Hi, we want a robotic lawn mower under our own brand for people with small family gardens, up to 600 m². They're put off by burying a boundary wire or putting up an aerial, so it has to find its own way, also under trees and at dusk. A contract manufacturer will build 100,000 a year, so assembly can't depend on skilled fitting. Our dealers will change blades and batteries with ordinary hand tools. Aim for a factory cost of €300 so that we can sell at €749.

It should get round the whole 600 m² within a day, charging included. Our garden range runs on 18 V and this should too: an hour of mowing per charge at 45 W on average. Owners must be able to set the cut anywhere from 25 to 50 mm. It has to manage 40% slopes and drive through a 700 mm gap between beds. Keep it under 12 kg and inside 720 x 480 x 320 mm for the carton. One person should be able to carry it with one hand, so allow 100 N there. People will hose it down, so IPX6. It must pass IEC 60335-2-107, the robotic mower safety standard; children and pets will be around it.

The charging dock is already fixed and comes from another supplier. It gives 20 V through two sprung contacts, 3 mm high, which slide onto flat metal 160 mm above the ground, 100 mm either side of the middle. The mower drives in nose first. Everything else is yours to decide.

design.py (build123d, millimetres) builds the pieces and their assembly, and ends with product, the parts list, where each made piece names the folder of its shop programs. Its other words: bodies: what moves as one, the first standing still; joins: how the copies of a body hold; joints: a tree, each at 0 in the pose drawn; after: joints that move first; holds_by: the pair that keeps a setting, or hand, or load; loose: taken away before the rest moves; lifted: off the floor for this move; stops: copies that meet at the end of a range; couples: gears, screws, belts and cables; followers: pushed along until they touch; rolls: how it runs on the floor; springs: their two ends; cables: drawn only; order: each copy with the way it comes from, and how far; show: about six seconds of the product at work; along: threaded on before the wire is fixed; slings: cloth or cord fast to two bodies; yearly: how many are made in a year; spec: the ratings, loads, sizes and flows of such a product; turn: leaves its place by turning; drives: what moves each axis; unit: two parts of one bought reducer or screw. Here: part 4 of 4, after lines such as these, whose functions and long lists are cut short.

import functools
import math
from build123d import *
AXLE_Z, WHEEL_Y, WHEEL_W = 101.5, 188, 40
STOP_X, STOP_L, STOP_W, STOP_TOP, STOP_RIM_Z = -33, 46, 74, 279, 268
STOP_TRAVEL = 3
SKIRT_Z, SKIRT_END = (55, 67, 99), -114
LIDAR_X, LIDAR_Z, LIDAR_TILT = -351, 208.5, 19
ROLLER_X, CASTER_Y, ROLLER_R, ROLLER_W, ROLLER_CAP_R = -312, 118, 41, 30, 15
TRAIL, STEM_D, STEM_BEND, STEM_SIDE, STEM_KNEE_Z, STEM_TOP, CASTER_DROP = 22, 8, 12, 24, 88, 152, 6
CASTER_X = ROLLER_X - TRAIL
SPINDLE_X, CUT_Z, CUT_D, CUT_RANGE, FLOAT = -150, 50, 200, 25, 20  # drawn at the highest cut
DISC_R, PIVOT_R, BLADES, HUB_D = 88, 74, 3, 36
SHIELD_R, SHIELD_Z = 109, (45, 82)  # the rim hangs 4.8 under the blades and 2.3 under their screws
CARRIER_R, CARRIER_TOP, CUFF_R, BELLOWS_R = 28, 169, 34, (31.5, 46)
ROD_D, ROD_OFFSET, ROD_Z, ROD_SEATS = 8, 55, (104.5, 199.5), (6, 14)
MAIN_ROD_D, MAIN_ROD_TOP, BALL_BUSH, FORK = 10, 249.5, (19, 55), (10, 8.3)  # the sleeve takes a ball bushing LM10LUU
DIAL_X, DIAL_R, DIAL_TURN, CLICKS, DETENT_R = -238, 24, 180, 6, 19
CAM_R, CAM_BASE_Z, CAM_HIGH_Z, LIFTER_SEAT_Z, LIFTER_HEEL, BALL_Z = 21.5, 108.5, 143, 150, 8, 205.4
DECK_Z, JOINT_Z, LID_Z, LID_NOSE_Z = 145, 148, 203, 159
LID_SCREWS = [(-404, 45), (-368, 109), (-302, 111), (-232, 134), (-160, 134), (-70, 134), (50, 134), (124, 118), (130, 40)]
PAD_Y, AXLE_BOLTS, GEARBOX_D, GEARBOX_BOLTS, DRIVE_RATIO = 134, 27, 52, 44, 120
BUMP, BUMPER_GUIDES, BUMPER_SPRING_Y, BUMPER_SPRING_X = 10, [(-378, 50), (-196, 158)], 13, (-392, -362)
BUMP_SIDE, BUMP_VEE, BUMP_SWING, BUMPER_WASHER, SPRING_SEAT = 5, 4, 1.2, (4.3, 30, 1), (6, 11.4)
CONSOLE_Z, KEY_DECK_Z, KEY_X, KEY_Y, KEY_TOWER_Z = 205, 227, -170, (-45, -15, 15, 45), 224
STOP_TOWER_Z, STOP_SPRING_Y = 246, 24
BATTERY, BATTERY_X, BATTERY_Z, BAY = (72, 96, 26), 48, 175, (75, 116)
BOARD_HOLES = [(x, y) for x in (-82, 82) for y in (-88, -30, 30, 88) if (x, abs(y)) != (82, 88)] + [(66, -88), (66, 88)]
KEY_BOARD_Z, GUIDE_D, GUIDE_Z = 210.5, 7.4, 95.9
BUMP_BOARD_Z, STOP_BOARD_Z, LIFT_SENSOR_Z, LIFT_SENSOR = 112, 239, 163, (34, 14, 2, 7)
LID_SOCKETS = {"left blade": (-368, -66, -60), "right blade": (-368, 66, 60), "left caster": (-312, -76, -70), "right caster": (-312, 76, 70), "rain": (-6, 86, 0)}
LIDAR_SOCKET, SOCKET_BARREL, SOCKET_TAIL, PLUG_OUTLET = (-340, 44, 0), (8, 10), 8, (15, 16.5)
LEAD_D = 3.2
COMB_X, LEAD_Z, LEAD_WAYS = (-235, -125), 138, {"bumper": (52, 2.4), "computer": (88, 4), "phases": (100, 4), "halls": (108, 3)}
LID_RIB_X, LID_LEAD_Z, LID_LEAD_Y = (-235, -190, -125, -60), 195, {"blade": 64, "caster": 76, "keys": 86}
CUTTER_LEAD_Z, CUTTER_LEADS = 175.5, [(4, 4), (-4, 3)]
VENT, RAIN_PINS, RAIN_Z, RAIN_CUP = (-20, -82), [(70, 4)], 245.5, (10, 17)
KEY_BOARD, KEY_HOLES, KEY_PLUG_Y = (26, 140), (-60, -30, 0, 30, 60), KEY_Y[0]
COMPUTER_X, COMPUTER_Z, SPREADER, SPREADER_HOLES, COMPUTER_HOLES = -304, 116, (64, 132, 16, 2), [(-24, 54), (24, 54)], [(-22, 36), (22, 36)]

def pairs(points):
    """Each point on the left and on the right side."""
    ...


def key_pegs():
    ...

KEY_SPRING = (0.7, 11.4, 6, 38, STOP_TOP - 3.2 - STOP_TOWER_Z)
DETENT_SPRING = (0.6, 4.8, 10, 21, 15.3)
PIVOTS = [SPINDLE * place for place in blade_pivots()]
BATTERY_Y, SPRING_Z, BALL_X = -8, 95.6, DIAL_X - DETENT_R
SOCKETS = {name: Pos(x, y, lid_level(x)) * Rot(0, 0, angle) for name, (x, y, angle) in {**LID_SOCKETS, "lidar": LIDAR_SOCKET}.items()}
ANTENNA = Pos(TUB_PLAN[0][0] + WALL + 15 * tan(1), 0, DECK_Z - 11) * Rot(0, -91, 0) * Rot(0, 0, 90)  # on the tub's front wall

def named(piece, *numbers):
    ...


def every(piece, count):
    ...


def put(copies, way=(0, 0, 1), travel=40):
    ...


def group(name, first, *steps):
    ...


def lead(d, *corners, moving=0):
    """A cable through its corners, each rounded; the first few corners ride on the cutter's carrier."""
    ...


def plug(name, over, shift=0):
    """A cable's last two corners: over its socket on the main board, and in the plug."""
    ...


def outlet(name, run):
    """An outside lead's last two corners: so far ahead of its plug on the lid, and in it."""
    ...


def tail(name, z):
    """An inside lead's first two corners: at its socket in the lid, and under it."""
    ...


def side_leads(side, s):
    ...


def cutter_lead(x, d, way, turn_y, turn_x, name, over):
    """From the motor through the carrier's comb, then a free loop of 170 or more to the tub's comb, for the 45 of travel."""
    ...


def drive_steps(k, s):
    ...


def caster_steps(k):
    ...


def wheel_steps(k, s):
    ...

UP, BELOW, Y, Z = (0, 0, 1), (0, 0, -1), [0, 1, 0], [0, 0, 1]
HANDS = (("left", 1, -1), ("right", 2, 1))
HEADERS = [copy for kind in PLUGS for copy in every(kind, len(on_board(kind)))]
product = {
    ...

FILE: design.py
    "joints": [
        *[joint for side, k, s in HANDS for joint in (
            {"name": f"{side} wheel", "type": "hinge", "on": "frame", "moves": f"{side} wheel", "at": [0, s * WHEEL_Y, AXLE_Z], "axis": Y},
            {"name": f"{side} rotor", "type": "hinge", "on": "frame", "moves": f"{side} rotor", "at": [0, s * 60, AXLE_Z], "axis": Y},
            {"name": f"{side} caster", "type": "turn-slide", "on": "frame", "moves": f"{side} caster", "at": [CASTER_X, s * CASTER_Y, DECK_Z], "axis": Z,
             "range": {"slide": [-CASTER_DROP, 0], "turn": [-180, 180]}, "lifted": True, "holds_by": "load"},
            {"name": f"{side} roller", "type": "hinge", "on": f"{side} caster", "moves": f"{side} roller", "at": [ROLLER_X, s * CASTER_Y, ROLLER_R], "axis": Y})],
        {"name": "height dial", "type": "hinge", "on": "frame", "moves": "dial", "at": [DIAL_X, 0, LID_Z], "axis": Z, "range": [0, DIAL_TURN], "holds_by": ["Detent ball-1", "Height dial-1"]},
        {"name": "detent", "type": "slide", "on": "frame", "moves": "ball", "at": [BALL_X, 0, BALL_Z], "axis": Z, "range": [-1.1, 0]},
        {"name": "cutting height", "type": "slide", "on": "frame", "moves": "lifter", "at": [DIAL_X, 0, LIFTER_SEAT_Z], "axis": Z, "range": [-CUT_RANGE, 0]},
        {"name": "disc float", "type": "slide", "on": "lifter", "moves": "carrier", "at": [SPINDLE_X + ROD_OFFSET, 0, CARRIER_TOP + BALL_BUSH[1] / 2], "axis": Z, "range": [0, FLOAT], "holds_by": "load"},  # from a lower setting it floats further, up to the same stop
        {"name": "spindle", "type": "hinge", "on": "carrier", "moves": "spindle", "at": [SPINDLE_X, 0, SHIELD_Z[1]], "axis": Z},
        *[{"name": f"blade {k}", "type": "hinge", "on": "spindle", "moves": f"blade {k}", "at": [round(place.position.X, 3), round(place.position.Y, 3), CUT_Z], "axis": Z} for k, place in enumerate(PIVOTS, 1)],
        {"name": "bumper", "type": "turn-slide", "on": "frame", "moves": "bumper", "at": [sum(x for x, _ in BUMPER_GUIDES) / 2, 0, SKIRT_Z[2]], "axis": [1, 0, 0], "about": Z,
         "range": {"slide": [0, BUMP], "turn": [-BUMP_SWING, BUMP_SWING]}, "after": {"bumper.slide": BUMP / 2}},  # between its vees it also shifts 5 to either side
        {"name": "stop key", "type": "slide", "on": "frame", "moves": "stop key", "at": [STOP_X, 0, STOP_RIM_Z], "axis": Z, "range": [-STOP_TRAVEL, 0]},
        {"name": "cover", "type": "slide", "on": "frame", "moves": "cover", "at": [-200, 0, 240], "axis": Z, "range": [0, 90], "loose": True}],  # four pairs of magnets hold it on
    "stops": [
        {"joint": "height dial", "at": 0, "between": ["Height cam-1", "Tub-1"]}, {"joint": "height dial", "at": DIAL_TURN, "between": ["Height cam-1", "Tub-1"]},
        {"joint": "disc float", "at": 0, "between": ["Carrier-1", "Lifter-1"]}, {"joint": "disc float", "at": FLOAT, "between": ["Ball bushing-1", "Lid-1"]},
        {"joint": "bumper.slide", "at": 0, "between": ["Skirt-1", "Tub-1"]}, {"joint": "bumper.slide", "at": BUMP, "between": ["Skirt-1", "Tub-1"]},
        {"joint": "stop key", "at": 0, "between": ["Stop key-1", "Canopy-1"]}, {"joint": "stop key", "at": -STOP_TRAVEL, "between": ["Stop key-1", "Lid-1"]}],
    "couples": [{"follows": f"{side} rotor", "drive": f"{side} wheel", "ratio": DRIVE_RATIO, "between": [f"Drive rotor-{k}", f"Gearbox output-{k}"], "unit": True} for side, k, _ in HANDS],
    "followers": [{"joint": "cutting height", "between": ["Lifter-1", "Height cam-1"], "toward": -1}, {"joint": "detent", "between": ["Detent ball-1", "Height dial-1"], "toward": 1}],
    "slings": [["Bellows-1", "frame", "carrier"]],  # rubber that folds between the two, and never stops them
    "springs": [
        *[{"copy": f"Bumper spring-{k}", "from": ["bumper", [BUMPER_SPRING_X[0], s * BUMPER_SPRING_Y, SPRING_Z]], "to": ["frame", [BUMPER_SPRING_X[1], s * BUMPER_SPRING_Y, SPRING_Z]]} for _, k, s in HANDS],
        *[{"copy": f"Key spring-{k}", "from": ["frame", [x, y, STOP_TOWER_Z]], "to": ["stop key", [x, y, STOP_TOWER_Z + KEY_SPRING[4]]]} for k, (x, y) in enumerate(key_pegs(), 1)],
        {"copy": "Detent spring-1", "from": ["frame", [BALL_X, 0, 188.5]], "to": ["ball", [BALL_X, 0, 188.5 + DETENT_SPRING[4]]]}],
    # 45 mN m x 120 x 0.65 = 3.5 N m at each wheel, 0.4 m/s at 38 rpm; 50 W at 2,800 rpm = 0.17 N m at the disc
    "drives": [
        *[{"joint": f"{side} wheel", "by": [f"Drive motor-{k}", f"Drive rotor-{k}"], "rated": 3.5, "peak": 7, "speed": 228} for side, k, _ in HANDS],
        {"joint": "spindle", "by": ["Cutter motor-1", "Cutter rotor-1"], "rated": 0.17, "peak": 0.26, "speed": 16800}],
    "rolls": {"along": [-1, 0, 0], "wheels": [*[[f"{side} wheel", f"Tread-{k}"] for side, k, _ in HANDS], *[[f"{side} roller", *named("Roller half", 2 * k - 1, 2 * k)] for side, k, _ in HANDS]]},
    # Rails, all on the main board:
    #   18 V (15 to 21) from the battery by its power lead, through a 10 A fuse and a main switch that the power key closes and the controller holds
    #   20 V from the dock by the two blades, through a bridge, a 3 A fuse and a switch, to a SEPIC charger that gives the pack 1.5 A up to 20.7 V
    #   5 V 3 A from a step-down converter: computing module and, through it, the lidar; the motors' Hall sensors
    #   3.3 V 0.5 A from a linear regulator: controller, inertial unit, Hall boards, keys, rain electrodes
    #   12 V 20 mA from a linear regulator: gate drivers
    # Each drive motor (1.8 A, 3.6 peak) and the cutter motor (3.2 A, 5 peak) has a bridge of six MOSFETs (60 V, 10 milliohm, 13 A, 50 A for a second), a phase lead and a Hall lead.
    # An amplifier reads each bridge's shunt, at 0.4 V an ampere.
    # A bridge loses 0.2 W at 3.2 A. Undriven, it shorts the windings: the cutter then draws 20 A, falling with a time constant of 0.14 s, and a drive motor 6 A.
    # Each stop channel has a window comparator and a latch that gate all three bridges in hardware, until the OK key is pressed.
    # Blades, casters, lidar and rain electrodes plug into sealed sockets from outside. The lid's leads have slack to be plugged in with the lid 110 up.
    # Each lead is drawn as one round cable, and the rain electrodes' two cores end in push-on sleeves
    # Leads with like plugs carry a sleeve printed with their socket's name, which isn't drawn
    "cables": [
        *side_leads("left", -1), *side_leads("right", 1),
        lead(3.6, (BATTERY_X + 10, BATTERY_Y + BATTERY[1] / 2 - 1, 192), (BATTERY_X + 10, 52, 192), (BATTERY_X + 10, 52, 164), (BATTERY_X + 10, 4, 164), (BATTERY_X - 26, 4, 164),
             (BATTERY_X - 26, 51, 164), *plug("battery", 164)),  # slack enough to lift the pack out before it is unplugged
        cutter_lead(*CUTTER_LEADS[0], "phases", 60, -205, "cutter", 166), cutter_lead(*CUTTER_LEADS[1], "halls", 52, -215, "cutter halls", 161),
        lead(4, (COMPUTER_X + 29, 36, 125), (COMPUTER_X + 43, 36, 125), (COMPUTER_X + 43, 88, LEAD_Z), (COMB_X[1] + 14, 88, LEAD_Z), (-85, 88, 158),
             *plug("computer", 158)),
        lead(1.2, tuple((ANTENNA * Pos(-19, 0, -1)).position), (-370, -40, 140), (COMPUTER_X + 12, -40, 140), (COMPUTER_X + 12, -40, COMPUTER_Z + SPREADER[3] + 9)),
        lead(LEAD_D, (-344.7, 35, 190), (-344.7, 66, 190), (-304, 66, 186), *outlet("lidar", 20)),
        lead(LEAD_D, *tail("lidar", 136), (LIDAR_SOCKET[0], -20, 136), (COMPUTER_X - 1, -20, 144), (COMPUTER_X - 1, 40, 144), (COMPUTER_X - 1, 40, COMPUTER_Z + 16)),
        lead(LEAD_D, (KEY_X, KEY_PLUG_Y, KEY_BOARD_Z - 4.3), (KEY_X, KEY_PLUG_Y, 190), (KEY_X, -LID_LEAD_Y["keys"], 190), (-138, -LID_LEAD_Y["keys"], LID_LEAD_Z), (30, -LID_LEAD_Y["keys"], LID_LEAD_Z),
             (30, -LID_LEAD_Y["keys"], 163), *plug("keys", 163)),
        lead(2.4, (STOP_X, 14, STOP_BOARD_Z + 1.4), (STOP_X, 26, STOP_BOARD_Z + 1.4), (STOP_X, 26, 186), (STOP_X, -40, 186), (STOP_X, -40, 160), *plug("stop", 160)),
        *[lead(1.4, (x, y, RAIN_Z - 16), (x, y, 221), (x - 25 + y / 5, 15, 221), (x - 25 + y / 5, 30, 221)) for x, y in pairs(RAIN_PINS)],
        lead(LEAD_D, (RAIN_PINS[0][0] - 25, 30, 221), (RAIN_PINS[0][0] - 25, 42, 221), (75, 60, 221), *outlet("rain", 55)),
        lead(LEAD_D, *tail("rain", 180), (64, LID_SOCKETS["rain"][1], 180), (64, LID_SOCKETS["rain"][1], 158), *plug("rain", 158))],
    "order": [
        {"put": ["Tub-1"]}, put(named("Caster bush", 1, 3), BELOW, 20), put(named("Caster bush", 2, 4)),
        put("Height cam-1", UP, 60), put("Dial shaft-1", UP, 60), put("Lifter-1", UP, 80), put(["Guide rod-1", "Main rod-1"], UP, 70), put("Dial clip-1", (-1, 0, 0), 15),
        group("boot", "Bellows-1", put("Floor ring-1", BELOW, 15), put("Cuff ring-1", UP, 15)),
        group("cutter", "Carrier-1", put("Ball bushing-1", UP, 60), put("Spindle seal-1", BELOW, 15),
              put(["Face O-ring-1", "Motor O-ring-1"], UP, 100),
              put(["Cutter motor-1", "Cutter rotor-1"], UP, 120), put(every("Motor screw", 3), BELOW, 20), put("@boot", BELOW, 110), put(every("Ring screw", 2), UP, 15)),
        put("@cutter", UP, 190), put(every("Floor ring screw", 4), UP, 90), put("Antenna-1", (1, 0, 0), 20), *drive_steps(1, -1), *drive_steps(2, 1),
        put(named("Hall board", 1, 2), UP, 50), put(every("Sensor screw", 4), UP, 50),
        group("computer", "Heat spreader-1", put("Computing module-1", UP, 25), put(every("Module screw", 4), BELOW, 15)), put("@computer", UP, 50), put(every("Spreader screw", 4), UP, 50),
        group("controller", "Main board-1", put(HEADERS, UP, 15)),
        put("@controller"), put(every("Board screw", len(BOARD_HOLES))), put("Perimeter seal-1"),
        group("lid", "Lid-1", put("Vent-1", UP, 15), put(every("Lid socket", len(LID_SOCKETS)) + ["Lidar socket-1"], BELOW, 70), put(every("Socket nut", len(SOCKETS)), UP, 15),
              put("Hall board-3", BELOW, 100), put(named("Sensor screw", 5, 6), BELOW, 100),
              put("Keypad-1", BELOW, 90), put("Key board-1", BELOW, 80), put(every("Key board screw", len(KEY_HOLES)), BELOW, 80)),
        put("@lid", UP, 120), put(every("Lid screw", 2 * len(LID_SCREWS))), put("Dial O-ring-1", UP, 25),
        *caster_steps(1), *caster_steps(2), put(every("Lift sensor", 2)), put(named("Sensor screw", 7, 8, 9, 10)), put(named("Lid plug", 3, 4)),
        put(every("Battery pad", 2)), put("Battery-1", UP, 50), put("Hatch gasket-1"), put("Battery hatch-1"), put(every("Hatch screw", 4)),
        group("lidar", "Lidar bracket-1", put("Lidar-1"), put(every("Lidar screw", 4), (math.sin(math.radians(LIDAR_TILT)), 0, -math.cos(math.radians(LIDAR_TILT))), 15)),
        put("@lidar"), put(every("Bracket screw", 4)), {"put": ["Lidar plug-1"], "path": [[0, 0, 7], [30, 0, 0], [0, 0, 60]]},
        put("Handle-1", BELOW), put(every("Handle screw", 4), BELOW),
        *[group(f"contact {k}", f"Charging blade-{k}", put(f"Terminal screw-{k}", BELOW, 15), *(put(f"{piece}-{k}", UP, 15) for piece in ("Ring terminal", "Terminal washer", "Terminal nut"))) for k in (1, 2)],
        group("nose", "Nose panel-1", put("@contact 1", UP, 20), put("@contact 2", UP, 20), put(every("Contact screw", 4), UP, 15)),
        put("@nose", (-1, 0, 0), 90), put(every("Nose screw", 2), BELOW), put(named("Stay screw", 1, 2)), put(named("Lid plug", 1, 2, 5)),
        put(every("Key spring", 2)), group("key", "Stop key-1", put("Stop magnet-1", BELOW, 15)),
        group("canopy", "Canopy-1", put(every("Rain electrode", 2), UP, 25), put("@key", BELOW, 75)), put("@canopy", UP, 70), put(every("Canopy screw", 2)),
        put("Rear panel-1", UP, 190), put(every("Rear screw", 2)), put(named("Stay screw", 3, 4), UP, 80),
        put("Detent spring-1"), put("Detent ball-1"), put("Height dial-1"), put("Dial screw-1"),
        group("console", "Console-1", put(every("Console magnet", 4), UP, 20)),
        put("@console", UP, 60), put(every("Console screw", 4)),
        group("shell", "Shell-1", *[put(f"{side.title()} insert-1", (0, -0.4 * s, -0.9), 210) for side, _, s in HANDS],
              put("Left bezel-1", (0, -1, 0), 30), put("Right bezel-1", (0, 1, 0), 30)),
        put("@shell", UP, 190), put(every("Shell screw", 6), BELOW, 170),
        group("bumper", "Skirt-1", put(every("Bumper magnet", 2), UP, 15), put(every("Magnet screw", 2), UP, 15), put(every("Bumper spring", 2), UP, 15)), put("@bumper", BELOW, 110),
        put(every("Bumper washer", 4), BELOW, 50), put(every("Bumper screw", 4), BELOW, 50),
        put("Blade shield-1", BELOW), put(every("Shield screw", 3), BELOW), put("Hub-1", BELOW), put("Hub washer-1", BELOW), put("Hub nut-1", BELOW),
        group("disc", "Disc-1", put(every("Insert", BLADES), BELOW, 15), put(every("Blade washer", BLADES), BELOW, 15),
              put(every("Blade", BLADES), BELOW, 15), put(every("Blade screw", BLADES), BELOW, 15)),
        put("@disc", BELOW), put(every("Disc screw", 4), BELOW), *wheel_steps(1, -1), *wheel_steps(2, 1),
        group("cover", "Control cover-1", put(every("Cover magnet", 4), BELOW, 20)), put("@cover", UP, 60)],
    "show": [
        {"move": {"cover": 90}, "seconds": 0.6}, {"move": {"height dial": 108}, "seconds": 1.2}, {"move": {"cover": 0}, "seconds": 0.6},
        {"move": {"roll": 500, "spindle": 3600}, "seconds": 2.6, "steady": True}, {"move": {"bumper.slide": BUMP, "disc float": FLOAT, "spindle": 3960}, "seconds": 0.3},
        {"move": {"bumper.slide": 0, "disc float": 0, "roll": 330, "left caster.turn": -180, "right caster.turn": 180, "spindle": 5040}, "seconds": 1},
        {"move": {"stop key": -STOP_TRAVEL}, "seconds": 0.3}, {"move": {"stop key": 0}, "seconds": 0.3}],
    "spec": {
        "size": [643, 419, 279], "grams": 10000, "volts": 18, "watts": 45, "ip": 6, "run_hours": 1,
        "loads": [{"on": "Handle-1", "newtons": 100, "way": [0, 0, 1], "at": [165, 0, 78]}, *[{"joint": f"{side} wheel", "newton_metres": 3.5} for side, _, _ in HANDS]]}}
